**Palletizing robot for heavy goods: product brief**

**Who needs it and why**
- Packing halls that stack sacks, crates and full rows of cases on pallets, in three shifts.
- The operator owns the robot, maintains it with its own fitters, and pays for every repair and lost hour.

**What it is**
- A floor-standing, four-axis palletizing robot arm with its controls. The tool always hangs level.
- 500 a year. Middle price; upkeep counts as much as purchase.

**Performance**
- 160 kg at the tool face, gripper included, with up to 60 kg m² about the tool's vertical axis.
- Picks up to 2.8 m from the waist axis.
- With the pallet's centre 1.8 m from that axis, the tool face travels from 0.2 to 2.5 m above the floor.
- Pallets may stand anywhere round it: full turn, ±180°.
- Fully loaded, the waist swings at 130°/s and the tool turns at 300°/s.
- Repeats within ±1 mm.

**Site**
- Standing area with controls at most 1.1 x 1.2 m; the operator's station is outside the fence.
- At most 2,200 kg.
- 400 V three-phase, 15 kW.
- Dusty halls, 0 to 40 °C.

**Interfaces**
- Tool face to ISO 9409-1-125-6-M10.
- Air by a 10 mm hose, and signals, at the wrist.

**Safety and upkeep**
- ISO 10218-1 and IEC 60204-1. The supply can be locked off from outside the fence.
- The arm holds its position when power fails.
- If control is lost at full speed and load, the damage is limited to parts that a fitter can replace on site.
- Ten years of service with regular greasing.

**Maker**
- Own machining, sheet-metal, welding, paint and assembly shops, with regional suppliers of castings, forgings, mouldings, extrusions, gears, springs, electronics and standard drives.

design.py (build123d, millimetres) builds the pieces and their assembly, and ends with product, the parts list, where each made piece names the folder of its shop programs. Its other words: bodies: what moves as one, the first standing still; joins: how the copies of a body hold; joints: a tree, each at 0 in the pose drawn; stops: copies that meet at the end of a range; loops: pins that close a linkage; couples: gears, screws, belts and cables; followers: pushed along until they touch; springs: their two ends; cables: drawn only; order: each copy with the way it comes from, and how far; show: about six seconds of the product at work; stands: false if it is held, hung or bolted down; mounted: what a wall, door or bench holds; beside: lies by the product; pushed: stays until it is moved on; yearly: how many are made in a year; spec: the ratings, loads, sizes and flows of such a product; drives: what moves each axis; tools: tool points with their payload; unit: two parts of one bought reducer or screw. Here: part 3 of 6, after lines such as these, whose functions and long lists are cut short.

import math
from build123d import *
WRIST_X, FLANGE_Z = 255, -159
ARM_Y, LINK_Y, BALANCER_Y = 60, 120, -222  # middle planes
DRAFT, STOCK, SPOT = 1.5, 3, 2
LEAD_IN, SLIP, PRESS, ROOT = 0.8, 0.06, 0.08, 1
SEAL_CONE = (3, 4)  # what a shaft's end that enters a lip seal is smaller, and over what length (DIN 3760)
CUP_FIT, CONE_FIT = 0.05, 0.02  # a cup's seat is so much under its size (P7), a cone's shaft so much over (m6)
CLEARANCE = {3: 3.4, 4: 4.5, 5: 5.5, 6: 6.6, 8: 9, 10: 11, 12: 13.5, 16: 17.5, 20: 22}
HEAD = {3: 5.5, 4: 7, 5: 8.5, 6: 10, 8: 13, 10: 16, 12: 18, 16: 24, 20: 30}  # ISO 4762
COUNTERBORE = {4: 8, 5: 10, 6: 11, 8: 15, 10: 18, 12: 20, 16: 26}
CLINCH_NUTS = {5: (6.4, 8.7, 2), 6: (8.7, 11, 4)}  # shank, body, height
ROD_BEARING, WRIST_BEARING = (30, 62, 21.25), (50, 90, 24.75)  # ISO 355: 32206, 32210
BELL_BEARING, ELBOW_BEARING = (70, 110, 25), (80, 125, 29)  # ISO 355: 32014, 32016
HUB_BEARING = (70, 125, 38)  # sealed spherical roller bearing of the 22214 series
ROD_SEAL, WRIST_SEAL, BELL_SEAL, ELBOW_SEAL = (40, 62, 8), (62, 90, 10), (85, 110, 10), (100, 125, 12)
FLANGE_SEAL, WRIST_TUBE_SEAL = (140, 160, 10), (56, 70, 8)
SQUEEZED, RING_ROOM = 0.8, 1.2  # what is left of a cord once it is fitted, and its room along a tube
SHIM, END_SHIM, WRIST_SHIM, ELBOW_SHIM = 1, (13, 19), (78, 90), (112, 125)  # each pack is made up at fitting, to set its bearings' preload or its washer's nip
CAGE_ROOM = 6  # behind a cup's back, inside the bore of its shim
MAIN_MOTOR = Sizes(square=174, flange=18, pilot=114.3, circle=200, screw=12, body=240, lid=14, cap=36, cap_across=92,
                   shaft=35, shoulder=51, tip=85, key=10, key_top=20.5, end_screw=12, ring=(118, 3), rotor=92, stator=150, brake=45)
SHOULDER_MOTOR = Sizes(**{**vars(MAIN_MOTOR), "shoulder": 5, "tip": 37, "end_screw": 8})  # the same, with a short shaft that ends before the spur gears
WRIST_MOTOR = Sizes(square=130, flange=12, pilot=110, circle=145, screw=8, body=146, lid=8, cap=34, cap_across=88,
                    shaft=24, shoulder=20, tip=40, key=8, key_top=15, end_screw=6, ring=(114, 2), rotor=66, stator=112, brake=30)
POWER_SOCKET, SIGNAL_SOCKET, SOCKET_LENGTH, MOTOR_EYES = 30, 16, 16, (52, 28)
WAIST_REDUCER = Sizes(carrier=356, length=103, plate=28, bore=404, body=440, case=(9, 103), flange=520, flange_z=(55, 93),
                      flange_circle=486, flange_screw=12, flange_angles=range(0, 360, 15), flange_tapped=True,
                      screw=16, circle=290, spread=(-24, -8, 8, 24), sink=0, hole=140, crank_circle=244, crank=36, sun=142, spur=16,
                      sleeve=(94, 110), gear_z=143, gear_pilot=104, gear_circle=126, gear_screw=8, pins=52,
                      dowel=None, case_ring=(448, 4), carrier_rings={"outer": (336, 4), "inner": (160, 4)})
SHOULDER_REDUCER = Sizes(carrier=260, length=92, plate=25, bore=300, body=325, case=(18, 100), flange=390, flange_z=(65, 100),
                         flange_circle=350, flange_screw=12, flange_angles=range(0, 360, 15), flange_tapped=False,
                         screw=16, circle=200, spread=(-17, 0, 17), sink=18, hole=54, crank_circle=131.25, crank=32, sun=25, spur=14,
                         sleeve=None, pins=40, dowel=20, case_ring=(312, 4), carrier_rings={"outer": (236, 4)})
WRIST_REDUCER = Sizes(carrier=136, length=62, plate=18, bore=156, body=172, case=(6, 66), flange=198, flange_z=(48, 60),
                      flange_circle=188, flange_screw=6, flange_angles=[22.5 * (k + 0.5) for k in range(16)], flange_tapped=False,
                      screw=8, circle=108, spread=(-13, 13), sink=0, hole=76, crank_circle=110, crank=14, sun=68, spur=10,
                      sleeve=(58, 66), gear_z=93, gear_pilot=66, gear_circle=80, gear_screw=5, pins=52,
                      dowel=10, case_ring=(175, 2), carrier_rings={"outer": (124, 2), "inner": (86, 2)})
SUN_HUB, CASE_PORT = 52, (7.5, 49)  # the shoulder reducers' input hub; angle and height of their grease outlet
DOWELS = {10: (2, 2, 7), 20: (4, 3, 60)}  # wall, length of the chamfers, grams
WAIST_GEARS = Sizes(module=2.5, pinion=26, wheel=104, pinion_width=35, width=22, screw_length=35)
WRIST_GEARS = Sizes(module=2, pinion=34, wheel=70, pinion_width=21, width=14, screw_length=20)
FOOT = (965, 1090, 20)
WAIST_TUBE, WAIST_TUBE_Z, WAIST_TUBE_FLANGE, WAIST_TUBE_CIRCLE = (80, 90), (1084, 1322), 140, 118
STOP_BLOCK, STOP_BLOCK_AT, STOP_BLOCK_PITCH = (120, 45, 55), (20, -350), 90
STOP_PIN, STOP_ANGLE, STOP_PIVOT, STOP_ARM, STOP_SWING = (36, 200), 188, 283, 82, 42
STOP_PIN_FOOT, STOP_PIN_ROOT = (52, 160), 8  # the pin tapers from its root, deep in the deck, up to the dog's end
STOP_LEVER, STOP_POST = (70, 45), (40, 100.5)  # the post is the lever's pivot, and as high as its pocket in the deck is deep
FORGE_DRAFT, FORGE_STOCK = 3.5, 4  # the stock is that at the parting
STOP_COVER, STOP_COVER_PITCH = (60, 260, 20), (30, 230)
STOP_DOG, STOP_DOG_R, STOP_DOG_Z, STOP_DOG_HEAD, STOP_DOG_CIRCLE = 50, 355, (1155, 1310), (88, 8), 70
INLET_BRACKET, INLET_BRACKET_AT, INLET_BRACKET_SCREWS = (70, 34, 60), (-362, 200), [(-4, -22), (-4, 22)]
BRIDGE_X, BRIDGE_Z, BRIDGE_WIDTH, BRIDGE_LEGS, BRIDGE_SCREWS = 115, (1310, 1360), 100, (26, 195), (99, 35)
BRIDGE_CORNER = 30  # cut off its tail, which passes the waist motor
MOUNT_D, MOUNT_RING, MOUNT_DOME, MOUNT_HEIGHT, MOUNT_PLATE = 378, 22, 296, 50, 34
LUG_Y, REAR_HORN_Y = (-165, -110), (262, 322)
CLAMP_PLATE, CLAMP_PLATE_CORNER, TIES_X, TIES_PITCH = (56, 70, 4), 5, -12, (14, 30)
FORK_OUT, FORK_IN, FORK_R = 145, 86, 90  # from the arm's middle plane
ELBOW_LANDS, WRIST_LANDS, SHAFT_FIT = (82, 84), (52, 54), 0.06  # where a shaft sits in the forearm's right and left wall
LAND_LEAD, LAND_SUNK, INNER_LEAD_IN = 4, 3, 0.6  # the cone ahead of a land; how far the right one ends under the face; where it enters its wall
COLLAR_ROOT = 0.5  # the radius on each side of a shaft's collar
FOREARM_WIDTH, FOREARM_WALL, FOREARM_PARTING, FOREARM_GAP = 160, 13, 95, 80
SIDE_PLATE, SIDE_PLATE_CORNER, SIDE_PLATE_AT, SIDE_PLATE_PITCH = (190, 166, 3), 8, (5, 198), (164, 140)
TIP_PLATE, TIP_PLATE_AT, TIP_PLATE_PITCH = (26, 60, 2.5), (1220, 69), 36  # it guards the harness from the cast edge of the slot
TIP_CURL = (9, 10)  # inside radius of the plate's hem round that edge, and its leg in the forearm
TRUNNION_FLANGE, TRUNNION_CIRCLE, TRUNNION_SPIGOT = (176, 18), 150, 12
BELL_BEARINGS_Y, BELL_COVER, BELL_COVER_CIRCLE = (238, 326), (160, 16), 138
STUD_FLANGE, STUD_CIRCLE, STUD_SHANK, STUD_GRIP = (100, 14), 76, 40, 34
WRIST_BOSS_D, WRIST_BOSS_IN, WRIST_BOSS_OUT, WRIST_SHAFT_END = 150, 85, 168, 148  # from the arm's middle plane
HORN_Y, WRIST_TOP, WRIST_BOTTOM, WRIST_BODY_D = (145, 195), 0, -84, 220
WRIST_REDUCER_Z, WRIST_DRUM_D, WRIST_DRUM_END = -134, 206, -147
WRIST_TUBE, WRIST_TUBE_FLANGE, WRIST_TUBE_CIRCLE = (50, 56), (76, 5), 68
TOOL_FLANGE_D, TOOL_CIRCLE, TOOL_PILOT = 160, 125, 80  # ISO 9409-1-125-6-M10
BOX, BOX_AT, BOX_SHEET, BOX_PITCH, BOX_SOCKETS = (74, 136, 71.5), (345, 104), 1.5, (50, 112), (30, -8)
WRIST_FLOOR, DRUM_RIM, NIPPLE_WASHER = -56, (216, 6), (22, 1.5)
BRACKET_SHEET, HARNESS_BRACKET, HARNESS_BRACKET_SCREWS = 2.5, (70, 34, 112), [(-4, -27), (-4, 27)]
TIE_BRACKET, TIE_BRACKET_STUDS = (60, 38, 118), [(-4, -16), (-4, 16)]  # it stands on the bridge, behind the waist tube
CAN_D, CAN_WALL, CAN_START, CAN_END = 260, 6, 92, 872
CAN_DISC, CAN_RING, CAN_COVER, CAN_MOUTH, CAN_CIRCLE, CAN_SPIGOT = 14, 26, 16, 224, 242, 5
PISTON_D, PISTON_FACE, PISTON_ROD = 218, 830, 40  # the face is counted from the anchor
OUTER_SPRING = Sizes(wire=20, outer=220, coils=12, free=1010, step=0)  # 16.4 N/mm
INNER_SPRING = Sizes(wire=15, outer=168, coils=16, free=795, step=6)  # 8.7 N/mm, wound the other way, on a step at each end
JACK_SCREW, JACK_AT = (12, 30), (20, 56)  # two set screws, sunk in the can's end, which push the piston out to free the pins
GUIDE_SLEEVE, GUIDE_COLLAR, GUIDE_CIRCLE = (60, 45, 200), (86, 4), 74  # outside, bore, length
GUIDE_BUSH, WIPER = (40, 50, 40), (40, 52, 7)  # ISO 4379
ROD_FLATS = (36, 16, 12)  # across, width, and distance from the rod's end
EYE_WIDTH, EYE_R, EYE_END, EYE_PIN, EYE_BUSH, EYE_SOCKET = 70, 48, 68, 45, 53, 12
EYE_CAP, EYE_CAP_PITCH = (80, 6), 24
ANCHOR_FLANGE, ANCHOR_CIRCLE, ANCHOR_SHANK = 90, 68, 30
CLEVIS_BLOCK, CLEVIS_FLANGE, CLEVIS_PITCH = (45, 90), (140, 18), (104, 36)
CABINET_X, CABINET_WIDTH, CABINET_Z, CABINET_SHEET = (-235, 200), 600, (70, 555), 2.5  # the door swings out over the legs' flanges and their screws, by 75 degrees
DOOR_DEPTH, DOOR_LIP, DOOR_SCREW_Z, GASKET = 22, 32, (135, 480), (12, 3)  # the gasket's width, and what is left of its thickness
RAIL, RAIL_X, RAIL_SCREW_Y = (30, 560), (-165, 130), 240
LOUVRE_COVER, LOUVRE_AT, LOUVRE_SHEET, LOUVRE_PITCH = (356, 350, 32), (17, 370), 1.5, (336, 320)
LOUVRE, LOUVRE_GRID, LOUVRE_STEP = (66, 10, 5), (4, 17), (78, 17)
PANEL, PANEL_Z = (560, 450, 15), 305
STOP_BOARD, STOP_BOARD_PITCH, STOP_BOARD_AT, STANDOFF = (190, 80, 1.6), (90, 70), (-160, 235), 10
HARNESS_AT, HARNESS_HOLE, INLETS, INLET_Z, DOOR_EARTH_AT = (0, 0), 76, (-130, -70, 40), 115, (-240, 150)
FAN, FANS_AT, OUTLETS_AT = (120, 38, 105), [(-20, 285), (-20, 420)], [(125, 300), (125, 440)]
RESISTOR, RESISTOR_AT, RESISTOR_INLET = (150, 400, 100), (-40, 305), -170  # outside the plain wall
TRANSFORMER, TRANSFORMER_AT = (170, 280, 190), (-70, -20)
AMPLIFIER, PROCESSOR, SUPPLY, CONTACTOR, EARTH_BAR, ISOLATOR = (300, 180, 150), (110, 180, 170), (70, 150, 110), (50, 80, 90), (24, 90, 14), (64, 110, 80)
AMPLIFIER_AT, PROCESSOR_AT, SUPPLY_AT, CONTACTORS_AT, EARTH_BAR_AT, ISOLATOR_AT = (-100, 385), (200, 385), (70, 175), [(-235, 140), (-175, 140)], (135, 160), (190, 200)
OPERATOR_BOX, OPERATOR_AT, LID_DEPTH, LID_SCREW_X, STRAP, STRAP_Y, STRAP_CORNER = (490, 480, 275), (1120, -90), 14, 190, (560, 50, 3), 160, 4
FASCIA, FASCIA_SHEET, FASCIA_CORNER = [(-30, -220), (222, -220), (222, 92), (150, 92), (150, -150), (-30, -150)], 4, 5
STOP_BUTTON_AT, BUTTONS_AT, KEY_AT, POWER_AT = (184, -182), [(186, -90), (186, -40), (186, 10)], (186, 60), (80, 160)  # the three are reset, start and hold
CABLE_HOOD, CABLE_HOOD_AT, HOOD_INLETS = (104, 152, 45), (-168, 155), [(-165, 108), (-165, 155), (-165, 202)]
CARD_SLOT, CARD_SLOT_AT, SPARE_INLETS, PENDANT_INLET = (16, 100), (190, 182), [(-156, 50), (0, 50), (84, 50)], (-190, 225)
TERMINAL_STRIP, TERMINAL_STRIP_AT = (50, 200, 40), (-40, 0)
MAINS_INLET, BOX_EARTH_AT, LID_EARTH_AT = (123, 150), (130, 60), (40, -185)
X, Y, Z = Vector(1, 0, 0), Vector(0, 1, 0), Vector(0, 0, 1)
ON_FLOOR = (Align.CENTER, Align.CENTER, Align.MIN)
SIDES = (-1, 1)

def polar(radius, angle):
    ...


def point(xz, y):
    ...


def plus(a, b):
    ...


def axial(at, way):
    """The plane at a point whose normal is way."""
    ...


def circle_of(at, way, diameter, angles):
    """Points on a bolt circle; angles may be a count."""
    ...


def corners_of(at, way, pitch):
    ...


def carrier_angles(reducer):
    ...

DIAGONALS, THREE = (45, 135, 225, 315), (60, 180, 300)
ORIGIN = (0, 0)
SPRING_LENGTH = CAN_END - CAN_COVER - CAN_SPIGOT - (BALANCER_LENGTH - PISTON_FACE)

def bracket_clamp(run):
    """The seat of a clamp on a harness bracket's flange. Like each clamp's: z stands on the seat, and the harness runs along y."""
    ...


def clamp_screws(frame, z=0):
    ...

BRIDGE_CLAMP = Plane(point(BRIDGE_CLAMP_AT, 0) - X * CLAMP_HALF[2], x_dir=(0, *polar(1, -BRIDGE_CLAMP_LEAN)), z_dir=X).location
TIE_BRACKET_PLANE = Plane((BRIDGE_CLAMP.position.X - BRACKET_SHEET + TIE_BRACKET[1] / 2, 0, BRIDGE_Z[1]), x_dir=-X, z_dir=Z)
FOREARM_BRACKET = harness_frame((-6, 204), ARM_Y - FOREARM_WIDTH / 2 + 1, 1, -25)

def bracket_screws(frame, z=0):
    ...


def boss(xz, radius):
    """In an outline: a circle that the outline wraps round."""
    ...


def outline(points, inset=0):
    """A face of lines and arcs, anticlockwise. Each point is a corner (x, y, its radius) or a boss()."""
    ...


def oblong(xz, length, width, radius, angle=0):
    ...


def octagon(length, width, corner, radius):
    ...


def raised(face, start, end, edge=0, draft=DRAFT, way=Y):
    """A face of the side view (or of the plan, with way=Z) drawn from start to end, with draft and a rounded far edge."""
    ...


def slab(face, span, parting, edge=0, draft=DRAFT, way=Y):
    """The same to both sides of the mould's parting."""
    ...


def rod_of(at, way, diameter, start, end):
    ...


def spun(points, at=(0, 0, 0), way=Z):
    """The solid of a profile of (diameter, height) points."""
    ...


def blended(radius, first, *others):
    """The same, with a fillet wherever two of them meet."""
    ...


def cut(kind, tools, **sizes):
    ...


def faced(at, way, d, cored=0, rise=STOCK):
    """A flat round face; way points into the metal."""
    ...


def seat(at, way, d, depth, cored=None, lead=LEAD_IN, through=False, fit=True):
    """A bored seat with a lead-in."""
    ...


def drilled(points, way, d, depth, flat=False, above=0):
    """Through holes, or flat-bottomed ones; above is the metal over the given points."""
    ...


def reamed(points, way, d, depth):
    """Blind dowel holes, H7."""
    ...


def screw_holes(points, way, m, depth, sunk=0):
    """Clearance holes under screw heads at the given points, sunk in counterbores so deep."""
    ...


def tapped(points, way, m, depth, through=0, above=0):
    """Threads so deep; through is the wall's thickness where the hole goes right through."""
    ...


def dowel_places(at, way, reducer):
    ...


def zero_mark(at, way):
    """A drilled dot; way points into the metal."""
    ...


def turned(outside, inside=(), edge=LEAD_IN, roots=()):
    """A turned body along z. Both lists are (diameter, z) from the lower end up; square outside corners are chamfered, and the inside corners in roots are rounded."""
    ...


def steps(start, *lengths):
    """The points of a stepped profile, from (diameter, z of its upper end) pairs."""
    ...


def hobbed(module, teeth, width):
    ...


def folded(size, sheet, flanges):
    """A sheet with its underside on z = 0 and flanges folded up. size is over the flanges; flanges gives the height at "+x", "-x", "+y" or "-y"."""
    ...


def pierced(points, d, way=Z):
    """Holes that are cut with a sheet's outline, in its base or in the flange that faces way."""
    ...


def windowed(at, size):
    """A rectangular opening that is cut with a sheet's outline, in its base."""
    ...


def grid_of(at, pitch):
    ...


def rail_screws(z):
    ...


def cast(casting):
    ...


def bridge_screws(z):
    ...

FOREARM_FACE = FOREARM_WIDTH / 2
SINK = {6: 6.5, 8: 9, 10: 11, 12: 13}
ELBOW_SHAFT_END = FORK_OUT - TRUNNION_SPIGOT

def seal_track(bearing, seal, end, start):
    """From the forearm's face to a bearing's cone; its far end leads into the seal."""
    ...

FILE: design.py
def make_shaft(bearing, seal, lands, end):
    """Each land passes the bores before its own. Chilled, and held by its pulling thread, it slides in until its collar meets the forearm's left face;
    the spacer then bears on the right face, clear of the land."""
    journal, (right, left), collar = bearing[0] + CONE_FIT, (d + SHAFT_FIT for d in lands), seal_track(bearing, seal, end, FOREARM_FACE)
    first, second = LAND_SUNK - FOREARM_FACE, FOREARM_GAP / 2 - LAND_LEAD
    with BuildPart() as shaft:
        turned(steps(1 - end, (journal, first)) + steps(first + LAND_LEAD, (right, second)) + steps(second + LAND_LEAD, (left, FOREARM_FACE)) + collar + steps(collar[-1][1], (journal, end - 1)))
        for z in (FOREARM_FACE, collar[-1][1]):
            fillet(shaft.edges().filter_by_position(Axis.Z, z, z).filter_by(GeomType.CIRCLE).sort_by(SortBy.RADIUS)[0], COLLAR_ROOT)
        tapped([Vector(0, 0, end - 1)], -Z, 16, 30)
    return shaft.part


def make_elbow_shaft():
    return make_shaft(ELBOW_BEARING, ELBOW_SEAL, ELBOW_LANDS, ELBOW_SHAFT_END)  # it ends in the fork, and two trunnions carry the bell crank and the balancer: the lathe takes 300


def make_wrist_shaft():
    return make_shaft(WRIST_BEARING, WRIST_SEAL, WRIST_LANDS, WRIST_SHAFT_END)


def make_spacer(bearing, seal, end):
    track = seal_track(bearing, seal, end, 0)
    with BuildPart() as spacer:
        turned(track, steps(0, (bearing[0] + 2 * SLIP, track[-1][1])))
    return spacer.part


def make_elbow_spacer():
    return make_spacer(ELBOW_BEARING, ELBOW_SEAL, ELBOW_SHAFT_END)


def make_wrist_spacer():
    return make_spacer(WRIST_BEARING, WRIST_SEAL, WRIST_SHAFT_END)

def trunnion(journal):
    """The flange that closes one side of the elbow's fork, and what stands on it."""
    (d, thick), bore, floor = TRUNNION_FLANGE, ELBOW_SHIM[0], SHIM - TRUNNION_SPIGOT + CAGE_ROOM
    turned(steps(SHIM - TRUNNION_SPIGOT, (ELBOW_BEARING[1] - CUP_FIT - SLIP, 0), (d, thick)) + journal, [(bore, SHIM - TRUNNION_SPIGOT), (bore, floor), (0, floor), (0, journal[-1][1])])
    screw_holes(circle_of((0, 0, thick - SINK[10]), Z, TRUNNION_CIRCLE, 8), -Z, 10, thick - SINK[10], sunk=SINK[10])


def eye_cap_screws(z):
    return circle_of((0, 0, z), Z, EYE_CAP_PITCH, (90, 270))


EYE_NEAR, EYE_FAR = BALANCER_Y + EYE_WIDTH / 2 + 1, BALANCER_Y - EYE_WIDTH / 2 - 1


def make_balancer_trunnion():
    near, far = (ARM_Y - FORK_OUT - y for y in (EYE_NEAR, EYE_FAR))
    with BuildPart() as pin:
        trunnion([(126, TRUNNION_FLANGE[1]), (126, 36), (104, 36), (66, near), *steps(near, (EYE_PIN - SLIP, far))])
        tapped(eye_cap_screws(far), -Z, 8, 17)
    return pin.part


def bell_plate_screws(z):
    return circle_of((0, 0, z), Z, 40, 3)


def make_bell_trunnion():
    near, far = BELL_BEARINGS_Y[0] - ARM_Y - FORK_OUT, BELL_BEARINGS_Y[1] - ARM_Y - FORK_OUT - SHIM
    with BuildPart() as pin:
        trunnion(steps(TRUNNION_FLANGE[1], (BELL_SEAL[0], near), (BELL_BEARING[0], far)))
        tapped(bell_plate_screws(far), -Z, 10, 21)
    return pin.part


BELL_PLATE = (84, 8)


def make_bell_plate():
    with BuildPart() as plate:
        turned(steps(0, BELL_PLATE))
        screw_holes(bell_plate_screws(BELL_PLATE[1]), -Z, 10, BELL_PLATE[1])
    return plate.part


def make_bell_cover():
    d, thick = BELL_COVER
    with BuildPart() as cover:
        turned(steps(-3, (BELL_BEARING[1] - CUP_FIT - SLIP, 0), (d, thick)), [(98, -3), (98, 11), (0, 11), (0, thick)])
        screw_holes(circle_of((0, 0, thick - SINK[6]), Z, BELL_COVER_CIRCLE, 4), -Z, 6, thick - SINK[6], sunk=SINK[6])
    return cover.part


# ================================================================ waist and wrist drives
def make_centre_gear(gears, reducer):
    with BuildPart() as gear:
        turned(steps(0, (gears.module * (gears.wheel + 2), gears.width)), steps(0, (reducer.gear_pilot, gears.width)), 0.3)
        screw_holes(circle_of((0, 0, gears.width), Z, reducer.gear_circle, 6), -Z, reducer.gear_screw, gears.width)
        hobbed(gears.module, gears.wheel, gears.width)
    return gear.part


def make_pinion(gears, motor):
    with BuildPart() as gear:
        turned(steps(0, (gears.module * (gears.pinion + 2), gears.pinion_width)), steps(0, (motor.shaft, gears.pinion_width)), 0.3)
        cut("keyway", [key_of(motor, 0.3, -1, gears.pinion_width + 1)], width=motor.key, to=motor.key_top + 0.3, length=gears.pinion_width)  # DIN 6885
        hobbed(gears.module, gears.pinion, gears.pinion_width)
    return gear.part


def key_of(motor, room, start, end):
    return Solid.make_box(motor.key_top + room, motor.key, end - start, Plane((0, -motor.key / 2, start)))


def make_waist_gear():
    return make_centre_gear(WAIST_GEARS, WAIST_REDUCER)


def make_wrist_gear():
    return make_centre_gear(WRIST_GEARS, WRIST_REDUCER)


def make_waist_pinion():
    return make_pinion(WAIST_GEARS, MAIN_MOTOR)


def make_wrist_pinion():
    return make_pinion(WRIST_GEARS, WRIST_MOTOR)


def make_cable_tube(tube, length, flange, thick, circle, angles, m):
    with BuildPart() as sleeve:
        turned(steps(-thick, (flange, 0), (tube[1] - SLIP, length - SEAL_CONE[1])) + [(tube[1] - SEAL_CONE[0], length)], steps(-thick, (tube[0], length)))
        screw_holes(circle_of((0, 0, -thick), Z, circle, angles), Z, m, thick)
    return sleeve.part


def make_waist_tube():
    return make_cable_tube(WAIST_TUBE, WAIST_TUBE_Z[1] - WAIST_TUBE_Z[0], WAIST_TUBE_FLANGE, 8, WAIST_TUBE_CIRCLE, 4, 6)


def make_wrist_tube():
    return make_cable_tube(WRIST_TUBE, WRIST_TOP - WRIST_DRUM_END - 1, *WRIST_TUBE_FLANGE, WRIST_TUBE_CIRCLE, DIAGONALS, 4)


DRUM_TOP_Z = WRIST_REDUCER_Z + WRIST_REDUCER.flange_z[0]
TOOL_SEAL_Z = WRIST_REDUCER_Z + 3
DRUM_OUTLET = Vector(0, WRIST_DRUM_D / 2, WRIST_REDUCER_Z + 4)  # under the reducer, so that new grease has to pass through it


def make_wrist_drum():
    reducer = WRIST_REDUCER
    with BuildPart() as drum:
        turned(steps(WRIST_DRUM_END, (WRIST_DRUM_D, DRUM_TOP_Z - DRUM_RIM[1]), (DRUM_RIM[0], DRUM_TOP_Z)), steps(WRIST_DRUM_END, (FLANGE_SEAL[1], WRIST_REDUCER_Z + 5), (reducer.body + SLIP, DRUM_TOP_Z)))
        tapped([DRUM_OUTLET], -Y, 10, 14, through=(WRIST_DRUM_D - FLANGE_SEAL[1]) / 2)
        zero_mark((WRIST_DRUM_D / 2, 0, WRIST_DRUM_END + 5), -X)
        screw_holes(circle_of((0, 0, WRIST_DRUM_END + SINK[6]), Z, reducer.flange_circle, reducer.flange_angles), Z, 6, DRUM_TOP_Z - WRIST_DRUM_END - SINK[6], sunk=SINK[6])
    return drum.part


def make_tool_flange():
    reducer = WRIST_REDUCER
    with BuildPart() as flange:
        turned(steps(FLANGE_Z, (TOOL_FLANGE_D, WRIST_DRUM_END - 2), (FLANGE_SEAL[0], WRIST_REDUCER_Z - 2.5))
               + [(FLANGE_SEAL[0] - 2, WRIST_REDUCER_Z), *steps(WRIST_REDUCER_Z, (reducer.hole - SLIP, TOOL_SEAL_Z))],
               steps(FLANGE_Z, (TOOL_PILOT, FLANGE_Z + 6), (60, TOOL_SEAL_Z - WRIST_TUBE_SEAL[2]), (WRIST_TUBE_SEAL[1], TOOL_SEAL_Z)), 0.5)
        screw_holes(circle_of((0, 0, FLANGE_Z + SINK[8]), Z, reducer.circle, carrier_angles(reducer)), Z, 8, WRIST_REDUCER_Z - FLANGE_Z - SINK[8], sunk=SINK[8])
        tapped(circle_of((0, 0, FLANGE_Z), Z, TOOL_CIRCLE, range(30, 360, 60)), Z, 10, 14)
        reamed(circle_of((0, 0, FLANGE_Z), Z, TOOL_CIRCLE, [60]), Z, 10, 12)
        reamed(dowel_places((0, 0, WRIST_REDUCER_Z), Z, reducer), -Z, reducer.dowel, reducer.dowel)
        zero_mark((TOOL_FLANGE_D / 2, 0, FLANGE_Z + 5), -X)
    return flange.part


# ================================================================ balancer: z runs from the elbow toward the anchor
CAN_BORE = CAN_D - 2 * CAN_WALL
CAN_TUBE = (CAN_START + CAN_DISC, CAN_END - CAN_COVER - CAN_RING)
PISTON_BACK, PISTON_HEAD_SEAT, PISTON_ROD_SEAT, PISTON_HUB = 15, 6, 24, (80, 44)  # from its face; the screw's head lies sunk
PISTON_ROD_LENGTH = PISTON_FACE - PISTON_ROD_SEAT - EYE_END + EYE_SOCKET


def jack_screws(z):
    return [Vector(s * JACK_AT[0], s * JACK_AT[1], z) for s in SIDES]


def make_can_tube():
    with BuildPart() as tube:
        with BuildSketch(Plane.XY.offset(CAN_TUBE[0])):
            Circle(CAN_D / 2)
            Circle(CAN_BORE / 2, mode=Mode.SUBTRACT)
        extrude(amount=CAN_TUBE[1] - CAN_TUBE[0])
    return tube.part


def make_can_end():
    with BuildPart() as end:
        turned(steps(CAN_START, (CAN_D, CAN_TUBE[0]), (CAN_BORE - 0.6, CAN_TUBE[0] + CAN_SPIGOT)))
        tapped(corners_of((0, 0, CAN_START), Z, CLEVIS_PITCH) + jack_screws(CAN_START), Z, 12, CAN_DISC + CAN_SPIGOT, through=CAN_DISC + CAN_SPIGOT)
    return end.part


def make_can_ring():
    start, top = CAN_TUBE[1] - CAN_SPIGOT, CAN_END - CAN_COVER
    with BuildPart() as ring:
        turned(steps(start, (CAN_BORE - 0.6, CAN_TUBE[1]), (CAN_D, top)), steps(start, (CAN_MOUTH, top)))
        tapped(circle_of((0, 0, top), Z, CAN_CIRCLE, 8), -Z, 8, 17)
    return ring.part


def pilot_in(spring):
    return spring.outer - 2 * spring.wire - 3


def make_can_cover():
    face = CAN_END - CAN_COVER
    with BuildPart() as cover:
        turned(steps(face - 20, (pilot_in(INNER_SPRING), face - CAN_SPIGOT - INNER_SPRING.step), (pilot_in(OUTER_SPRING), face - CAN_SPIGOT), (CAN_MOUTH - 2 * SLIP, face), (CAN_D, CAN_END)),
               steps(face - 20, (GUIDE_SLEEVE[0], CAN_END)))
        screw_holes(circle_of((0, 0, CAN_END), Z, CAN_CIRCLE, 8), -Z, 8, CAN_COVER)
        tapped(circle_of((0, 0, CAN_END), Z, GUIDE_CIRCLE, 8), -Z, 4, 11)
    return cover.part


GUIDE_TOP = CAN_END + GUIDE_COLLAR[1]
GUIDE_BUSHES = (GUIDE_TOP - GUIDE_SLEEVE[2], GUIDE_TOP - WIPER[2] - GUIDE_BUSH[2])


def make_guide_sleeve():
    """Two self-lubricating bushes, 153 apart, bear 0.8 MPa with the can lying level; the room between them is packed with grease."""
    (d, bore, _), (inner, outer) = GUIDE_SLEEVE, GUIDE_BUSHES
    with BuildPart() as sleeve:
        turned(steps(inner, (d - SLIP, CAN_END), (GUIDE_COLLAR[0], GUIDE_TOP)),
               steps(inner, (GUIDE_BUSH[1], inner + GUIDE_BUSH[2]), (bore, outer), (GUIDE_BUSH[1], GUIDE_TOP - WIPER[2]), (WIPER[1], GUIDE_TOP)))
        screw_holes(circle_of((0, 0, GUIDE_TOP), Z, GUIDE_CIRCLE, 8), -Z, 4, GUIDE_COLLAR[1])
    return sleeve.part


def make_piston():
    with BuildPart() as piston:
        turned(steps(-PISTON_BACK, (PISTON_D, 0), (pilot_in(OUTER_SPRING), INNER_SPRING.step), (pilot_in(INNER_SPRING), 14), PISTON_HUB),
               steps(-PISTON_BACK, (HEAD[20] + 3, PISTON_HEAD_SEAT), (CLEARANCE[20], PISTON_ROD_SEAT), (PISTON_ROD, PISTON_HUB[1])))
    return piston.part


ROD_FLATS_Z = PISTON_ROD_LENGTH - ROD_FLATS[2] - ROD_FLATS[1] / 2


def make_piston_rod():
    """While it is still bare, a spanner holds it by its flats and the eye is drawn up on the stud, to 400 N m with strong thread-locker. The eye then holds it for the piston's screw."""
    with BuildPart() as rod:
        Cylinder(PISTON_ROD / 2 - SLIP, PISTON_ROD_LENGTH, align=ON_FLOOR)
        with Locations(*[(s * (ROD_FLATS[0] + 10) / 2, 0, ROD_FLATS_Z) for s in SIDES]):
            Box(10, PISTON_ROD, ROD_FLATS[1], mode=Mode.SUBTRACT)
        tapped([Vector(0, 0, 0)], Z, 20, 38)
        tapped([Vector(0, 0, PISTON_ROD_LENGTH)], -Z, 20, 38)
    return rod.part


def make_spring(spring):
    with BuildPart() as coil:
        with BuildSketch():
            Circle(spring.outer / 2)
            Circle(spring.outer / 2 - spring.wire, mode=Mode.SUBTRACT)
        extrude(amount=SPRING_LENGTH - 2 * spring.step)
    return coil.part


def make_outer_spring():
    return make_spring(OUTER_SPRING)


def make_inner_spring():
    return make_spring(INNER_SPRING)


def rod_eye_casting():
    side = outline([boss(ORIGIN, EYE_R), (EYE_END + STOCK, -36, 5), (EYE_END + STOCK, 36, 5)])
    return slab(side, (-STOCK, EYE_WIDTH + STOCK), EYE_WIDTH / 2, 2, way=Z), [rod_of((0, 0, 0), Z, EYE_BUSH - 2 * STOCK, -30, EYE_WIDTH + 30)]


EYE_NIPPLE, CLEVIS_NIPPLE = Vector(0, EYE_R - 3, EYE_WIDTH / 2), Vector(0, CLEVIS_BLOCK[1] / 2, EYE_WIDTH / 2)


def make_rod_eye():
    with BuildPart() as eye:
        cast(rod_eye_casting())
        for z, way in ((0, Z), (EYE_WIDTH, -Z)):
            faced((0, 0, z), way, 170, EYE_BUSH - 2 * STOCK)
        faced((EYE_END, 0, EYE_WIDTH / 2), -X, 110)
        seat((0, 0, EYE_WIDTH), -Z, EYE_BUSH, EYE_WIDTH + 1, through=True)
        seat((EYE_END, 0, EYE_WIDTH / 2), -X, PISTON_ROD, EYE_SOCKET, cored=0, fit=False)
        tapped([Vector(EYE_END - EYE_SOCKET, 0, EYE_WIDTH / 2)], -X, 20, 34, through=34)
        drilled([EYE_NIPPLE], -Y, 14, 0, flat=True, above=3)
        tapped([EYE_NIPPLE], -Y, 6, 10, through=20)
    return eye.part


CLEVIS_LENGTH = CLEVIS_BLOCK[0] + CAN_START - CLEVIS_FLANGE[1]


def make_clevis_block():
    with BuildPart() as clevis:
        with Locations((-CLEVIS_BLOCK[0], 0, 0)):
            Box(CLEVIS_LENGTH, CLEVIS_BLOCK[1], EYE_WIDTH, align=(Align.MIN, Align.CENTER, Align.MIN))
        seat((0, 0, EYE_WIDTH), -Z, EYE_BUSH, EYE_WIDTH + 1, cored=0, through=True)
        tapped([CLEVIS_NIPPLE], -Y, 6, 10, through=20)
    return clevis.part


def make_clevis_flange():
    d, thick = CLEVIS_FLANGE
    with BuildPart() as flange:
        turned(steps(CAN_START - thick, (d, CAN_START)))
        screw_holes(corners_of((0, 0, CAN_START - thick), Z, CLEVIS_PITCH) + jack_screws(CAN_START - thick), Z, 12, thick)
    return flange.part


def make_eye_bush():
    with BuildPart() as bush:
        turned(steps(0, (EYE_BUSH + PRESS, EYE_WIDTH)), steps(0, (EYE_PIN + PRESS, EYE_WIDTH)), 0.5)  # the bore closes as it is pressed in
        drilled([Vector(0, EYE_BUSH / 2 + 0.5, EYE_WIDTH / 2)], -Y, 5, 6)
    return bush.part


def make_eye_cap():
    with BuildPart() as cap:
        turned(steps(0, EYE_CAP))
        screw_holes(eye_cap_screws(EYE_CAP[1]), -Z, 8, EYE_CAP[1])
    return cap.part


def make_anchor_pin():
    near, far = LUG_Y[0] - EYE_NEAR, LUG_Y[0] - EYE_FAR
    with BuildPart() as pin:
        turned(steps(-ANCHOR_SHANK, (STUD_SHANK - SLIP, 0), (ANCHOR_FLANGE, near), (EYE_PIN - SLIP, far)))
        screw_holes(circle_of((0, 0, near - SINK[8]), Z, ANCHOR_CIRCLE, 8), -Z, 8, near - SINK[8], sunk=SINK[8])
        tapped(eye_cap_screws(far), -Z, 8, 17)
    return pin.part


# ================================================================ small fittings
def stop_lever_forging():
    """The dies part on y = 0. The pin and its root stay as they are forged."""
    (width, thick), (d, height), (foot, taper) = STOP_LEVER, STOP_PIN, STOP_PIN_FOOT
    drafted = lambda low, high: slab(oblong((STOP_ARM / 2, (low + high) / 2), 3 * STOP_ARM, high - low, 5), (-width / 2 - 1, width / 2 + 1), 0, draft=FORGE_DRAFT)
    plate = raised(outline([boss((x, 0), width / 2) for x in (0, STOP_ARM)]), -10, thick + 10, draft=0, way=Z) & drafted(-FORGE_STOCK, thick + FORGE_STOCK)
    pin = on((STOP_ARM, 0, 0), Z, 90) * spun([(0, thick), (foot, thick), (d, taper), (d, height + 10), (0, height + 10)]) & drafted(0, height + STOCK)
    return blended(STOP_PIN_ROOT, plate.solid(), pin.solid())


def make_stop_lever():
    """The dog carries its pin along until it lies against the pocket's wall, which leaves the waist a full turn.
    At full speed, load and reach the waist brings 8.6 kJ. The pin, of unhardened S355 and struck 110 over its root, bends along its whole taper at 120 kN.
    It has taken that up by 60 degrees and a true strain of 0.3, where the steel bears 0.8; it would slip under the dog only after 9 kJ. The lever is then renewed."""
    width, thick = STOP_LEVER
    with BuildPart() as lever:
        add(stop_lever_forging())
        Box(4 * STOP_ARM, 2 * width, STOP_PIN[1], align=ON_FLOOR, mode=Mode.INTERSECT)
        faced((0, 0, thick), -Z, width + 2, STOP_POST[0], FORGE_STOCK)
        seat((0, 0, 0), Z, STOP_POST[0], thick + FORGE_STOCK + 1, cored=0, through=True, fit=False)
    return lever.part


def make_stop_post():
    """Its head holds the lever down."""
    d, height = STOP_POST
    with BuildPart() as post:
        turned(steps(0, (d - 0.2, STOP_LEVER[1] + 0.5), (STOP_LEVER[0] - 2, height)), steps(0, (CLEARANCE[20], height)), 0.5)
    return post.part


def make_stop_cover():
    thick = STOP_COVER[2]
    with BuildPart() as cover:
        Box(*STOP_COVER, align=ON_FLOOR)
        screw_holes(corners_of((0, 0, thick), Z, STOP_COVER_PITCH), -Z, 16, thick)
        screw_holes([Vector(0, 0, thick)], -Z, 20, thick)
    return cover.part


def dog_screws(at):
    return circle_of(at, Z, STOP_DOG_CIRCLE, (90, 270))


def make_stop_dog():
    """It stands through a boss of the turret, and stays elastic under 150 kN, more than the strongest pin takes to bend."""
    d, thick = STOP_DOG_HEAD
    with BuildPart() as dog:
        turned(steps(STOP_DOG_Z[0] - STOP_DOG_Z[1], (STOP_DOG - 0.2, 0), (d, thick)))
        screw_holes(dog_screws((0, 0, thick)), -Z, 8, thick)
    return dog.part


STOP_WINDOW = (52, 32, 9)


def make_stop_block():
    length, width, height = STOP_BLOCK
    with BuildPart() as stop:
        Box(length, width, height, align=ON_FLOOR)
        with BuildSketch(Plane.XZ), Locations((0, height / 2)):
            RectangleRounded(*STOP_WINDOW)
        extrude(amount=width, both=True, mode=Mode.SUBTRACT)
        screw_holes([Vector(s * STOP_BLOCK_PITCH / 2, 0, height - SINK[12]) for s in SIDES], -Z, 12, height - SINK[12], sunk=SINK[12])
        zero_mark((0, 0, height), -Z)
    return stop.part


RAIL_HEIGHT = CABINET_Z[0] - FOOT[2]


def make_rail():
    with BuildPart() as rail:
        Box(*RAIL, RAIL_HEIGHT, align=ON_FLOOR)
        screw_holes([Vector(0, s * RAIL_SCREW_Y, RAIL_HEIGHT) for s in SIDES], -Z, 10, RAIL_HEIGHT)
    return rail.part


def make_plate(size, radius, holes):
    with BuildPart() as plate:
        folded(size[:2], size[2], {})
        fillet(plate.edges().filter_by(Axis.Z), radius)
        for points, d in holes:
            pierced(points, d)
    return plate.part


SIDE_PLATE_PLANE = axial(point(SIDE_PLATE_AT, ARM_Y - FOREARM_FACE + 1), -Y)


def make_side_plate():
    return make_plate(SIDE_PLATE, SIDE_PLATE_CORNER, [(grid_of(ORIGIN, SIDE_PLATE_PITCH), CLEARANCE[6]), (within(SIDE_PLATE_PLANE, bracket_screws(FOREARM_BRACKET)), 5)])


def make_clamp_plate():
    return make_plate(CLAMP_PLATE, CLAMP_PLATE_CORNER, [([(16, s * 15) for s in SIDES], CLEARANCE[6]), (grid_of((TIES_X, 0), TIES_PITCH), 6)])


def make_tip_plate():
    (length, width, sheet), (radius, leg) = TIP_PLATE, TIP_CURL
    with BuildPart() as plate:
        folded((length, width), sheet, {})
        with BuildSketch(Plane.YZ.offset(length / 2)):
            Rectangle(width, sheet, align=(Align.CENTER, Align.MIN))
        revolve(axis=Axis((length / 2, 0, -radius), Y), revolution_arc=180)
        with Locations((length / 2, 0, -2 * radius)):
            Box(leg, width, sheet, align=(Align.MAX, Align.CENTER, Align.MAX))
        fillet(plate.edges().filter_by(Axis.Z).filter_by_position(Axis.X, -length, length / 2 - leg / 2), CLAMP_PLATE_CORNER)
        pierced([(0, s * TIP_PLATE_PITCH / 2) for s in SIDES], CLEARANCE[6])
    return plate.part


BOX_SOCKET_D = 24


def make_connector_box():
    with BuildPart() as box:
        folded(BOX[:2], BOX_SHEET, {"+x": BOX[2], "-x": 48, "-y": BOX[2]})  # the rear wall stops short, to clear the punch
        pierced(grid_of(ORIGIN, BOX_PITCH), CLEARANCE[4])
        pierced([(0, -z) for z in BOX_SOCKETS], BOX_SOCKET_D + 0.5)
    return box.part


def tie_bracket_studs(z):
    return [TIE_BRACKET_PLANE.from_local_coords((x, y, z)) for x, y in TIE_BRACKET_STUDS]


def make_tie_bracket():
    width, depth, height = TIE_BRACKET
    with BuildPart() as bracket:
        folded((depth, width), BRACKET_SHEET, {"+x": height})
        pierced(TIE_BRACKET_STUDS, CLEARANCE[5])
        pierced(within(TIE_BRACKET_PLANE, clamp_screws(BRIDGE_CLAMP, -BRACKET_SHEET)), CLINCH_NUTS[6][0], X)
    return bracket.part


def make_inlet_bracket():
    width, depth, height = INLET_BRACKET
    with BuildPart() as bracket:
        folded((depth, width), BRACKET_SHEET, {"+x": height})
        pierced(INLET_BRACKET_SCREWS, CLEARANCE[6])
        pierced([(depth / 2, 0, height - 22)], BOX_SOCKET_D + 0.5, X)
    return bracket.part


def make_harness_bracket():
    width, depth, height = HARNESS_BRACKET
    with BuildPart() as bracket:
        folded((depth, width), BRACKET_SHEET, {"+x": height})
        pierced(HARNESS_BRACKET_SCREWS, CLEARANCE[5])
        pierced(clamp_screws(bracket_clamp(1)), CLINCH_NUTS[6][0], X)
        pierced([(depth / 2, y, z) for y in (-21, -7, 7, 21) for z in (22, 38)], 6, X)  # for the ties of a gripper's own lines
    return bracket.part


BRIDGE_PLANE = Plane((BRIDGE_X, 0, sum(BRIDGE_Z) / 2), x_dir=Z, z_dir=-X)

def make_harness_bridge():
    """It holds the harness over the waist tube, so that the twist falls in the free length below."""
    with BuildPart() as bridge:
        folded((BRIDGE_Z[1] - BRIDGE_Z[0], BRIDGE_WIDTH), CABINET_SHEET, dict(zip(("-x", "+x"), BRIDGE_LEGS)))
        chamfer(bridge.edges().filter_by(Axis.X).group_by(Axis.Z)[-1], BRIDGE_CORNER)
        pierced(within(BRIDGE_PLANE, bridge_screws(BRIDGE_Z[0])), CLEARANCE[6], X)
        pierced(within(BRIDGE_PLANE, bridge_screws(BRIDGE_Z[1])), 8, X)  # for the key
        pierced(within(BRIDGE_PLANE, [(0, 0, BRIDGE_Z[1])]), HARNESS_HOLE, X)
        pierced(within(BRIDGE_PLANE, tie_bracket_studs(0)), 5, X)
    return bridge.part


# ================================================================ controller cabinet
CABINET_DEPTH, CABINET_HEIGHT = CABINET_X[1] - CABINET_X[0], CABINET_Z[1] - CABINET_Z[0]
CABINET_MIDDLE = sum(CABINET_Z) / 2
SIDE_X = sum(CABINET_X) / 2 - CABINET_SHEET / 2
PANEL_X = CABINET_X[1] - CABINET_SHEET - PANEL[2]
SHELL_PLANE = Plane((CABINET_X[1], 0, CABINET_MIDDLE), x_dir=-Y, z_dir=-X)
DOOR_PLANE = Plane((CABINET_X[0] - GASKET[1] - CABINET_SHEET, 0, CABINET_MIDDLE), x_dir=Y, z_dir=X)
PANEL_PLANE = Plane((PANEL_X, 0, PANEL_Z), x_dir=Y, z_dir=X)
SIDE_PLANES = {s: Plane((SIDE_X, s * CABINET_WIDTH / 2, CABINET_MIDDLE), x_dir=X, z_dir=Y * -s) for s in SIDES}
LOUVRE_PLANE = Plane(point(LOUVRE_AT, -CABINET_WIDTH / 2 - LOUVRE_COVER[2]), x_dir=X, z_dir=Y)
UNITS = [("Servo amplifier", AMPLIFIER, AMPLIFIER_AT), ("Processor unit", PROCESSOR, PROCESSOR_AT), ("Power supply", SUPPLY, SUPPLY_AT),
         ("Earth bar", EARTH_BAR, EARTH_BAR_AT), ("Isolator", ISOLATOR, ISOLATOR_AT), *(("Contactor", CONTACTOR, at) for at in CONTACTORS_AT)]
LOUVRE_POST = CABINET_SHEET + LOUVRE_COVER[2] - LOUVRE_SHEET
LUG, STANDOFF_D, GLAND_D, SWITCH_NECK, SWITCH_SHAFT = (14, 4), {3: 4.2, 5: 7.1}, 20, 22, 6


def within(plane, points):
    return [plane.to_local_coords(Vector(p)) for p in points]


def unit_screws(size, at, x):
    return [Vector(x, at[0] + a, at[1] + s * (size[1] + LUG[0]) / 2) for a in ((0,) if size[0] < 200 else (-110, 110)) for s in SIDES]


def panel_screws(x):
    return [p for _, size, at in UNITS for p in unit_screws(size, at, x)]


def transformer_screws(z):
    return corners_of((*TRANSFORMER_AT, z), Z, (TRANSFORMER[0] - 40, TRANSFORMER[1] + LUG[0] + 6))


def door_screws(x):
    return [Vector(x, CABINET_WIDTH / 2 - DOOR_LIP + 12, z) for z in DOOR_SCREW_Z]


def board_holes():
    return [(a * STOP_BOARD_PITCH[0], b * STOP_BOARD_PITCH[1] / 2) for a in (-1, 0, 1) for b in SIDES]


def board_posts(x):
    return [Vector(x, *plus(STOP_BOARD_AT, p)) for p in board_holes()]


def louvre_posts(y):
    return corners_of(point(LOUVRE_AT, y), Y, LOUVRE_PITCH)


def fan_screws(places, y):
    return [p for at in places for p in corners_of(point(at, y), Y, (FAN[2], FAN[2]))]


def resistor_screws(y):
    return [Vector(p.Y, y, p.Z) for p in unit_screws(RESISTOR, RESISTOR_AT, 0)]


def make_cabinet_shell():
    with BuildPart() as shell:
        folded((CABINET_WIDTH, CABINET_HEIGHT), CABINET_SHEET, {"+y": CABINET_DEPTH, "-y": CABINET_DEPTH})
        pierced(within(SHELL_PLANE, [(*HARNESS_AT, CABINET_Z[1])]), HARNESS_HOLE, Y)
        pierced(within(SHELL_PLANE, rail_screws(CABINET_Z[0])), CLEARANCE[10], -Y)
        pierced(within(SHELL_PLANE, transformer_screws(CABINET_Z[0])), CLINCH_NUTS[6][0], -Y)
    return shell.part


def end_wall(wall, depth, width, sheet):
    """It closes a U of sheet, and has a lip at the opening."""
    folded((depth - sheet, width - 2 * sheet), sheet, {"-x": DOOR_LIP})
    chamfer(wall.edges().filter_by(Axis.Z).group_by(Axis.X)[-1], sheet)


def make_cabinet_side(side):
    plane, y, vents = SIDE_PLANES[side], side * CABINET_WIDTH / 2, FANS_AT if side < 0 else OUTLETS_AT
    with BuildPart() as wall:
        end_wall(wall, CABINET_DEPTH, CABINET_HEIGHT, CABINET_SHEET)
        pierced(within(plane, [point(at, y) for at in vents]), FAN[0] - 8)
        pierced(within(plane, fan_screws(vents, y)), CLEARANCE[4])
        pierced(within(plane, [(x, y, INLET_Z) for x in (INLETS if side < 0 else [RESISTOR_INLET])]), GLAND_D + 0.5)
        if side < 0:
            pierced(within(plane, louvre_posts(y)), STANDOFF_D[5])
        else:
            pierced(within(plane, resistor_screws(y)), CLINCH_NUTS[5][0])
            pierced(within(plane, door_screws(CABINET_X[0])), CLINCH_NUTS[5][0], X)
    return wall.part


def make_fan_side():
    return make_cabinet_side(-1)


def make_plain_side():
    return make_cabinet_side(1)


def lid_of(size, sheet, depth):
    folded([s + 4 * sheet for s in size], sheet, dict.fromkeys(("+x", "-x", "+y", "-y"), depth))


def make_door():
    """It hangs on two hinges; two screws hold it shut, and the isolator's handle latches it while the switch is on."""
    with BuildPart() as door:
        lid_of((CABINET_WIDTH, CABINET_HEIGHT), CABINET_SHEET, DOOR_DEPTH)
        pierced(within(DOOR_PLANE, door_screws(DOOR_PLANE.origin.X)), CLEARANCE[5])
        pierced(within(DOOR_PLANE, [(DOOR_PLANE.origin.X, *ISOLATOR_AT)]), SWITCH_NECK + 0.5)
        pierced(within(DOOR_PLANE, [(DOOR_PLANE.origin.X, *DOOR_EARTH_AT)]), 6)
    return door.part


def make_panel():
    with BuildPart() as panel:
        folded(PANEL[:2], CABINET_SHEET, dict.fromkeys(("+x", "-x"), PANEL[2]))
        pierced(within(PANEL_PLANE, board_posts(PANEL_X)), STANDOFF_D[3])
        pierced(within(PANEL_PLANE, panel_screws(PANEL_X)), CLINCH_NUTS[5][0])
    return panel.part


def louvre_places():
    return [((a - (LOUVRE_GRID[0] - 1) / 2) * LOUVRE_STEP[0], (b - (LOUVRE_GRID[1] - 1) / 2) * LOUVRE_STEP[1]) for a in range(LOUVRE_GRID[0]) for b in range(LOUVRE_GRID[1])]


def hood(z):
    """The room under one louvre, which stands out toward -z and opens toward +y."""
    length, width, height = LOUVRE
    foot = [Vector(a * length / 2, b * width / 2, z) for a, b in ((-1, -1), (1, -1), (1, 1), (-1, 1))]
    ridge = [Vector(s * (length / 2 - height), width / 2, z - height) for s in (1, -1)]
    faces = (foot, [*foot[:2], *ridge], [foot[1], foot[2], ridge[0]], [foot[2], foot[3], ridge[1], ridge[0]], [foot[3], foot[0], ridge[1]])
    return Solid(Shell([Face(Wire.make_polygon(f)) for f in faces])).fix()


def make_louvre_cover():
    with BuildPart() as cover:
        folded(LOUVRE_COVER[:2], LOUVRE_SHEET, dict.fromkeys(("+x", "-x", "+y", "-y"), LOUVRE_COVER[2]))
        pierced(grid_of(ORIGIN, LOUVRE_PITCH), CLEARANCE[5])
        with Locations(*louvre_places()):
            add(hood(0))
            add(hood(LOUVRE_SHEET), mode=Mode.SUBTRACT)
    return cover.part


def make_stop_board():
    with BuildPart() as board:
        Box(*STOP_BOARD, align=ON_FLOOR)
        with Locations(*board_holes()):
            Hole(1.6)
    return board.part


# ================================================================ operator box: z = 0 is its back
LID_Z = OPERATOR_BOX[2] + BOX_SHEET
LID_PLANE = Plane((0, 0, LID_Z), x_dir=X, z_dir=-Z)
END_PLANES = {s: Plane((0, s * OPERATOR_BOX[1] / 2, LID_Z / 2), x_dir=-Z, z_dir=Y * -s) for s in SIDES}
HINGE_END_Y = -OPERATOR_BOX[1] / 2
FASCIA_SWITCHES = [STOP_BUTTON_AT, *BUTTONS_AT, KEY_AT]


def lid_screws(z):
    return [Vector(s * LID_SCREW_X, OPERATOR_BOX[1] / 2 - DOOR_LIP + 12, z) for s in SIDES]


def strip_studs(z):
    return [Vector(p.Y, p.Z, z) for p in unit_screws(TERMINAL_STRIP, TERMINAL_STRIP_AT, 0)]


def switch_studs(z):
    return [Vector(POWER_AT[0] + p.Z, POWER_AT[1], z) for p in unit_screws(ISOLATOR, ORIGIN, 0)]


def card_screws(at):
    return circle_of(at, Y, CARD_SLOT[1] + 20, (90, 270))


def make_operator_shell():
    length, width, depth = OPERATOR_BOX
    with BuildPart() as shell:
        folded((length, width), BOX_SHEET, {"+x": depth, "-x": depth})
        pierced(strip_studs(0) + switch_studs(0), 5)
        pierced([BOX_EARTH_AT], 6)
        pierced([(length / 2, *at) for at in SPARE_INLETS], GLAND_D + 0.5, X)  # for the fence's switch and the line's signals
        pierced([(-length / 2, *PENDANT_INLET)], GLAND_D + 0.5, X)
    return shell.part


def make_hinge_end():
    plane, slot = END_PLANES[-1], point(CARD_SLOT_AT, HINGE_END_Y)
    with BuildPart() as wall:
        end_wall(wall, OPERATOR_BOX[2], OPERATOR_BOX[0], BOX_SHEET)
        pierced(within(plane, [point(at, HINGE_END_Y) for at in HOOD_INLETS]), GLAND_D + 0.5)
        pierced(within(plane, card_screws(slot)), CLEARANCE[4])
        windowed(plane.to_local_coords(slot), CARD_SLOT[::-1])
    return wall.part


def make_lock_end():
    with BuildPart() as wall:
        end_wall(wall, OPERATOR_BOX[2], OPERATOR_BOX[0], BOX_SHEET)
        pierced(within(END_PLANES[1], lid_screws(OPERATOR_BOX[2])), CLINCH_NUTS[5][0], X)
        pierced(within(END_PLANES[1], [point(MAINS_INLET, -HINGE_END_Y)]), GLAND_D + 0.5)
    return wall.part


def make_operator_lid():
    with BuildPart() as lid:
        lid_of(OPERATOR_BOX[:2], BOX_SHEET, LID_DEPTH)
        pierced(within(LID_PLANE, lid_screws(LID_Z)), CLEARANCE[5])
        pierced(within(LID_PLANE, [(*at, LID_Z) for at in (*FASCIA_SWITCHES, POWER_AT)]), SWITCH_NECK + 0.5)
        pierced(within(LID_PLANE, [(*LID_EARTH_AT, LID_Z)]), 6)
    return lid.part


def make_fascia():
    with BuildPart() as fascia:
        with BuildSketch() as plan:
            Polygon(*FASCIA, align=None)
            fillet(plan.vertices(), FASCIA_CORNER)
        extrude(amount=FASCIA_SHEET)
        pierced(FASCIA_SWITCHES, SWITCH_NECK + 0.5)
    return fascia.part


def make_cable_hood():
    with BuildPart() as cover:
        folded(CABLE_HOOD[:2], BOX_SHEET, dict.fromkeys(("+x", "+y", "-y"), CABLE_HOOD[2]))
    return cover.part


def make_wall_strap():
    return make_plate(STRAP, STRAP_CORNER, [([(s * (STRAP[0] / 2 - 15), 0) for s in SIDES], CLEARANCE[10])])


# ================================================================ bought parts
def make_screw(m, length):
    with BuildPart() as screw:
        add(spun([(0, -length), (m - 1, -length), (m, 0.5 - length), (m, 0), (HEAD[m], 0), (HEAD[m], 0.9 * m), (0.88 * HEAD[m], m), (0, m)]))
        with BuildSketch(Plane.XY.offset(m)):
            RegularPolygon(0.41 * m, 6, major_radius=False)
        extrude(amount=-0.55 * m, mode=Mode.SUBTRACT)
    return screw.part


def make_sleeve(bore, outside, start, end):
    with BuildPart() as sleeve:
        add(spun([(bore, start), (outside, start), (outside, end), (bore, end)]))
    return sleeve.part


def make_nut(bore, across_flats, thick):
    with BuildPart() as nut:
        with BuildSketch():
            RegularPolygon(across_flats / 2, 6, major_radius=False)
            Circle(bore / 2, mode=Mode.SUBTRACT)
        extrude(amount=thick)
    return nut.part


def make_cup(bearing):
    """A taper roller bearing's outer ring, with its back on z = 0."""
    bore, outside, width = bearing
    race = [outside - f * (outside - bore) for f in (0.4, 0.2)]
    return spun([(race[0], 0), (outside - 2, 0), (outside, 1), (outside, 0.8 * width), (race[1], 0.8 * width)])


def make_cone(bearing):
    """Its inner ring with the rollers, with its back on z = width."""
    bore, outside, width = bearing
    race = [outside - f * (outside - bore) - 0.1 for f in (0.375, 0.2, 0.42)]
    return spun([(bore, 0.1 * width), (race[0], 0.1 * width), (race[1], 0.8 * width), (race[2], 0.85 * width), (race[2], width), (bore + 2, width), (bore, width - 1)])


def make_hub_bearing(outer):
    """The outer ring, or the inner one with its rollers and seals."""
    bore, outside, width = HUB_BEARING
    race = outside - 0.25 * (outside - bore)
    return make_sleeve(*((race, outside) if outer else (bore, race - 0.1)), 0, width)


def make_seal(seal):
    bore, outside, width = seal
    rim = outside - 0.3 * (outside - bore)
    return spun([(bore + 3, 0), (outside, 0), (outside, width), (rim, width), (rim, 2), (bore + 4, 2), (bore + 3, width - 1), (bore - 0.8, width - 2.5)])


def make_o_ring(bore, cord):
    return Solid.make_torus((bore + cord) / 2, cord / 2)


def ring_groove(ring, face, sense):
    """The groove of an O-ring in a flat face; sense points into the metal."""
    bore, cord = ring
    return make_sleeve(bore - 0.3 * cord, bore + 2.3 * cord, face, face + sense * SQUEEZED * cord)


def ring_place(ring, face, sense):
    return Pos(0, 0, face + sense * (SQUEEZED - 0.5) * ring[1])


def case_faces(reducer):
    """The sealed faces of a reducer's flange."""
    low, high = reducer.flange_z
    return [(high, -1), (low, 1)] if reducer is WRIST_REDUCER else [(high, -1)]


def make_dowel(d):
    """Slotted, and drawn as it sits in its holes; free, it is 0.5 to 0.9 larger."""
    wall, chamfered, _ = DOWELS[d]
    outside, bore = d + CONE_FIT, d - 2 * wall
    with BuildPart() as dowel:
        add(spun([(bore, 0), (d - wall / 2, 0), (outside, chamfered), (outside, 2 * d - chamfered), (d - wall / 2, 2 * d), (bore, 2 * d)]))
        Box(d, wall / 2, 2 * d, align=(Align.MIN, Align.CENTER, Align.MIN), mode=Mode.SUBTRACT)
    return dowel.part


def make_shim(bore, outside):
    return make_sleeve(bore, outside - 0.2, 0, SHIM)  # d12


def sector(inner, outer, spread, middle):
    a, b = (Edge.make_three_point_arc(*(polar(r, middle + t * spread) for t in (-1, 0, 1))) for r in (inner, outer))
    return Face(Wire([a, Edge.make_line(a @ 1, b @ 1), b, Edge.make_line(a @ 0, b @ 0)]))


def posts(reducer, room):
    reach = reducer.screw + room
    return [sector(reducer.circle / 2 - reach, reducer.circle / 2 + reach, max(reducer.spread) + math.degrees(2 * reach / reducer.circle), a) for a in (0, 120, 240)]


def disc_room(reducer):
    """Where the two discs run, between the carrier's plates."""
    return reducer.case[0] + reducer.plate, reducer.length - 0.7 * reducer.plate


def crank_places(reducer):
    return [polar(reducer.crank_circle / 2, a) for a in THREE]


PORT_WAY = Vector(*polar(1, CASE_PORT[0]))


def make_reducer_case(reducer):
    (low, high), pilot = disc_room(reducer), reducer.body - SLIP  # h7
    with BuildPart() as case:
        add(spun([(reducer.bore, reducer.case[0]), (pilot - 2, reducer.case[0]), (pilot, reducer.case[0] + 1), (pilot, reducer.flange_z[0]),
                  *steps(reducer.flange_z[0], (reducer.flange, reducer.flange_z[1])),
                  *(steps(reducer.flange_z[1], (pilot, reducer.case[1])) if reducer.case[1] > reducer.flange_z[1] else []), (reducer.bore, reducer.case[1])]))
        with BuildSketch(Plane.XY.offset(low + 0.5)), PolarLocations(reducer.bore / 2, reducer.pins, CASE_PORT[0] + 180 / reducer.pins):
            Circle(reducer.bore / 70)
        extrude(amount=high - low - 1)
        hole = reducer.flange_screw if reducer.flange_tapped else CLEARANCE[reducer.flange_screw]
        add([rod_of(p, Z, hole, *reducer.flange_z) for p in circle_of((0, 0, 0), Z, reducer.flange_circle, reducer.flange_angles)], mode=Mode.SUBTRACT)
        add([ring_groove(reducer.case_ring, *face) for face in case_faces(reducer)], mode=Mode.SUBTRACT)
        if reducer is SHOULDER_REDUCER:
            add(rod_of(Z * CASE_PORT[1], PORT_WAY, 10, reducer.bore / 2 - 1, reducer.body / 2), mode=Mode.SUBTRACT)
    return case.part


def carrier_thread(reducer):
    return 2.2 * reducer.screw


def make_reducer_carrier(reducer):
    low, high = disc_room(reducer)
    screws = circle_of((0, 0, 0), Z, reducer.circle, carrier_angles(reducer))
    with BuildPart() as carrier:
        for start, end in ((0, low), (high, reducer.length)):
            add(make_sleeve(reducer.hole, reducer.carrier - SLIP, start, end))
        add([raised(post, low, high, draft=0, way=Z) for post in posts(reducer, 0)])
        add([rod_of((*p, 0), Z, reducer.crank, low - 10, reducer.length) for p in crank_places(reducer)], mode=Mode.SUBTRACT)
        add([ring_groove(ring, 0, 1) for ring in reducer.carrier_rings.values()], mode=Mode.SUBTRACT)
        if reducer.dowel:
            add([rod_of(p, Z, reducer.dowel + CONE_FIT, 0, reducer.dowel + 1) for p in dowel_places((0, 0, 0), Z, reducer)], mode=Mode.SUBTRACT)
        if reducer.sink:
            add([spun([(0, 0), *steps(0, (CLEARANCE[reducer.screw], reducer.length - reducer.sink), (COUNTERBORE[reducer.screw], reducer.length)), (0, reducer.length)], p) for p in screws], mode=Mode.SUBTRACT)
        else:
            add([rod_of(p, Z, reducer.screw, 0, carrier_thread(reducer)) for p in screws], mode=Mode.SUBTRACT)
    return carrier.part


def make_reducer_bearing(reducer):
    width, groove = 0.55 * reducer.plate, (reducer.bore - reducer.carrier) / 3
    inner, outer = reducer.carrier + 0.1, reducer.bore
    return spun([(inner, 0), (inner + groove, 0), (inner + groove, 2), (outer - groove, 2), (outer - groove, 0), (outer, 0), (outer, width),
                 (outer - groove, width), (outer - groove, width - 2), (inner + groove, width - 2), (inner + groove, width), (inner, width)])


def make_reducer_disc(reducer):
    low, high = disc_room(reducer)
    with BuildPart() as lobed:
        with BuildSketch():
            Circle(reducer.bore * (0.5 - 1 / 70) - 0.3)
            with PolarLocations(reducer.bore * (0.5 - 1 / 140), reducer.pins - 1):
                Circle(reducer.bore / 52, mode=Mode.SUBTRACT)
            Circle(reducer.hole / 2 + 1, mode=Mode.SUBTRACT)
            add(posts(reducer, 1.5), mode=Mode.SUBTRACT)
            with Locations(*crank_places(reducer)):
                Circle(reducer.crank / 2, mode=Mode.SUBTRACT)
        extrude(amount=(high - low - 3) / 2)
    return lobed.part


def make_reducer_crank(reducer):
    spur = reducer.length + 3
    return spun([(0, disc_room(reducer)[0] - 10), *steps(disc_room(reducer)[0] - 10, (reducer.crank, spur), (reducer.crank_circle - reducer.sun - 0.6, spur + reducer.spur)), (0, spur + reducer.spur)])


def make_reducer_input(reducer):
    """The sun gear: a hollow sleeve that carries the centre gear, or a pinion whose hub is keyed on the motor's shaft."""
    spur, top = reducer.length + 3, reducer.length + 3 + reducer.spur
    with BuildPart() as sun:
        if reducer.sleeve:
            bore, neck = reducer.sleeve
            flange = reducer.gear_z - 1.8 * reducer.gear_screw
            add(spun([(bore, 10), *steps(10, (neck + 4, 13.9), (neck, reducer.length + 0.1), (neck + 4, spur), (reducer.sun, top), (neck + 2, flange), (reducer.gear_circle + 2.4 * reducer.gear_screw, reducer.gear_z),
                                         (reducer.gear_pilot, reducer.gear_z + 6)), (bore, reducer.gear_z + 6)]))
            add([rod_of(p, Z, reducer.gear_screw, flange, reducer.gear_z) for p in circle_of((0, 0, 0), Z, reducer.gear_circle, 6)], mode=Mode.SUBTRACT)
        else:
            motor, face = SHOULDER_MOTOR, reducer.flange_z[1] + MOUNT_HEIGHT
            tip, end = face - motor.tip, face - motor.shoulder
            add(spun([*steps(spur, (reducer.sun, top + 0.5), (SUN_HUB, end)), *steps(spur, (CLEARANCE[motor.end_screw], tip), (motor.shaft, end))[::-1]]))
            add(key_of(motor, 0.3, tip, end), mode=Mode.SUBTRACT)
    return sun.part


def make_sleeve_bearing(reducer):
    return make_sleeve(reducer.sleeve[1] + 0.1, reducer.hole, 0, 10)


def eight_sided(across_flats, start, end, radius=3):
    return raised(octagon(across_flats, across_flats, across_flats * (1 - math.sqrt(0.5)), radius), start, end, draft=0, way=Z)


def motor_sockets(motor):
    """Power, brake and encoder: where each stands, and its size."""
    return [(Vector(motor.square / 2 + 4, 0, motor.body - 34), POWER_SOCKET), (Vector(motor.square / 2 + 4, 0, motor.flange + 24), SIGNAL_SOCKET),
            (Vector(motor.cap_across / 2 + 7, 0, motor.body + motor.lid + motor.cap / 2), SIGNAL_SOCKET)]
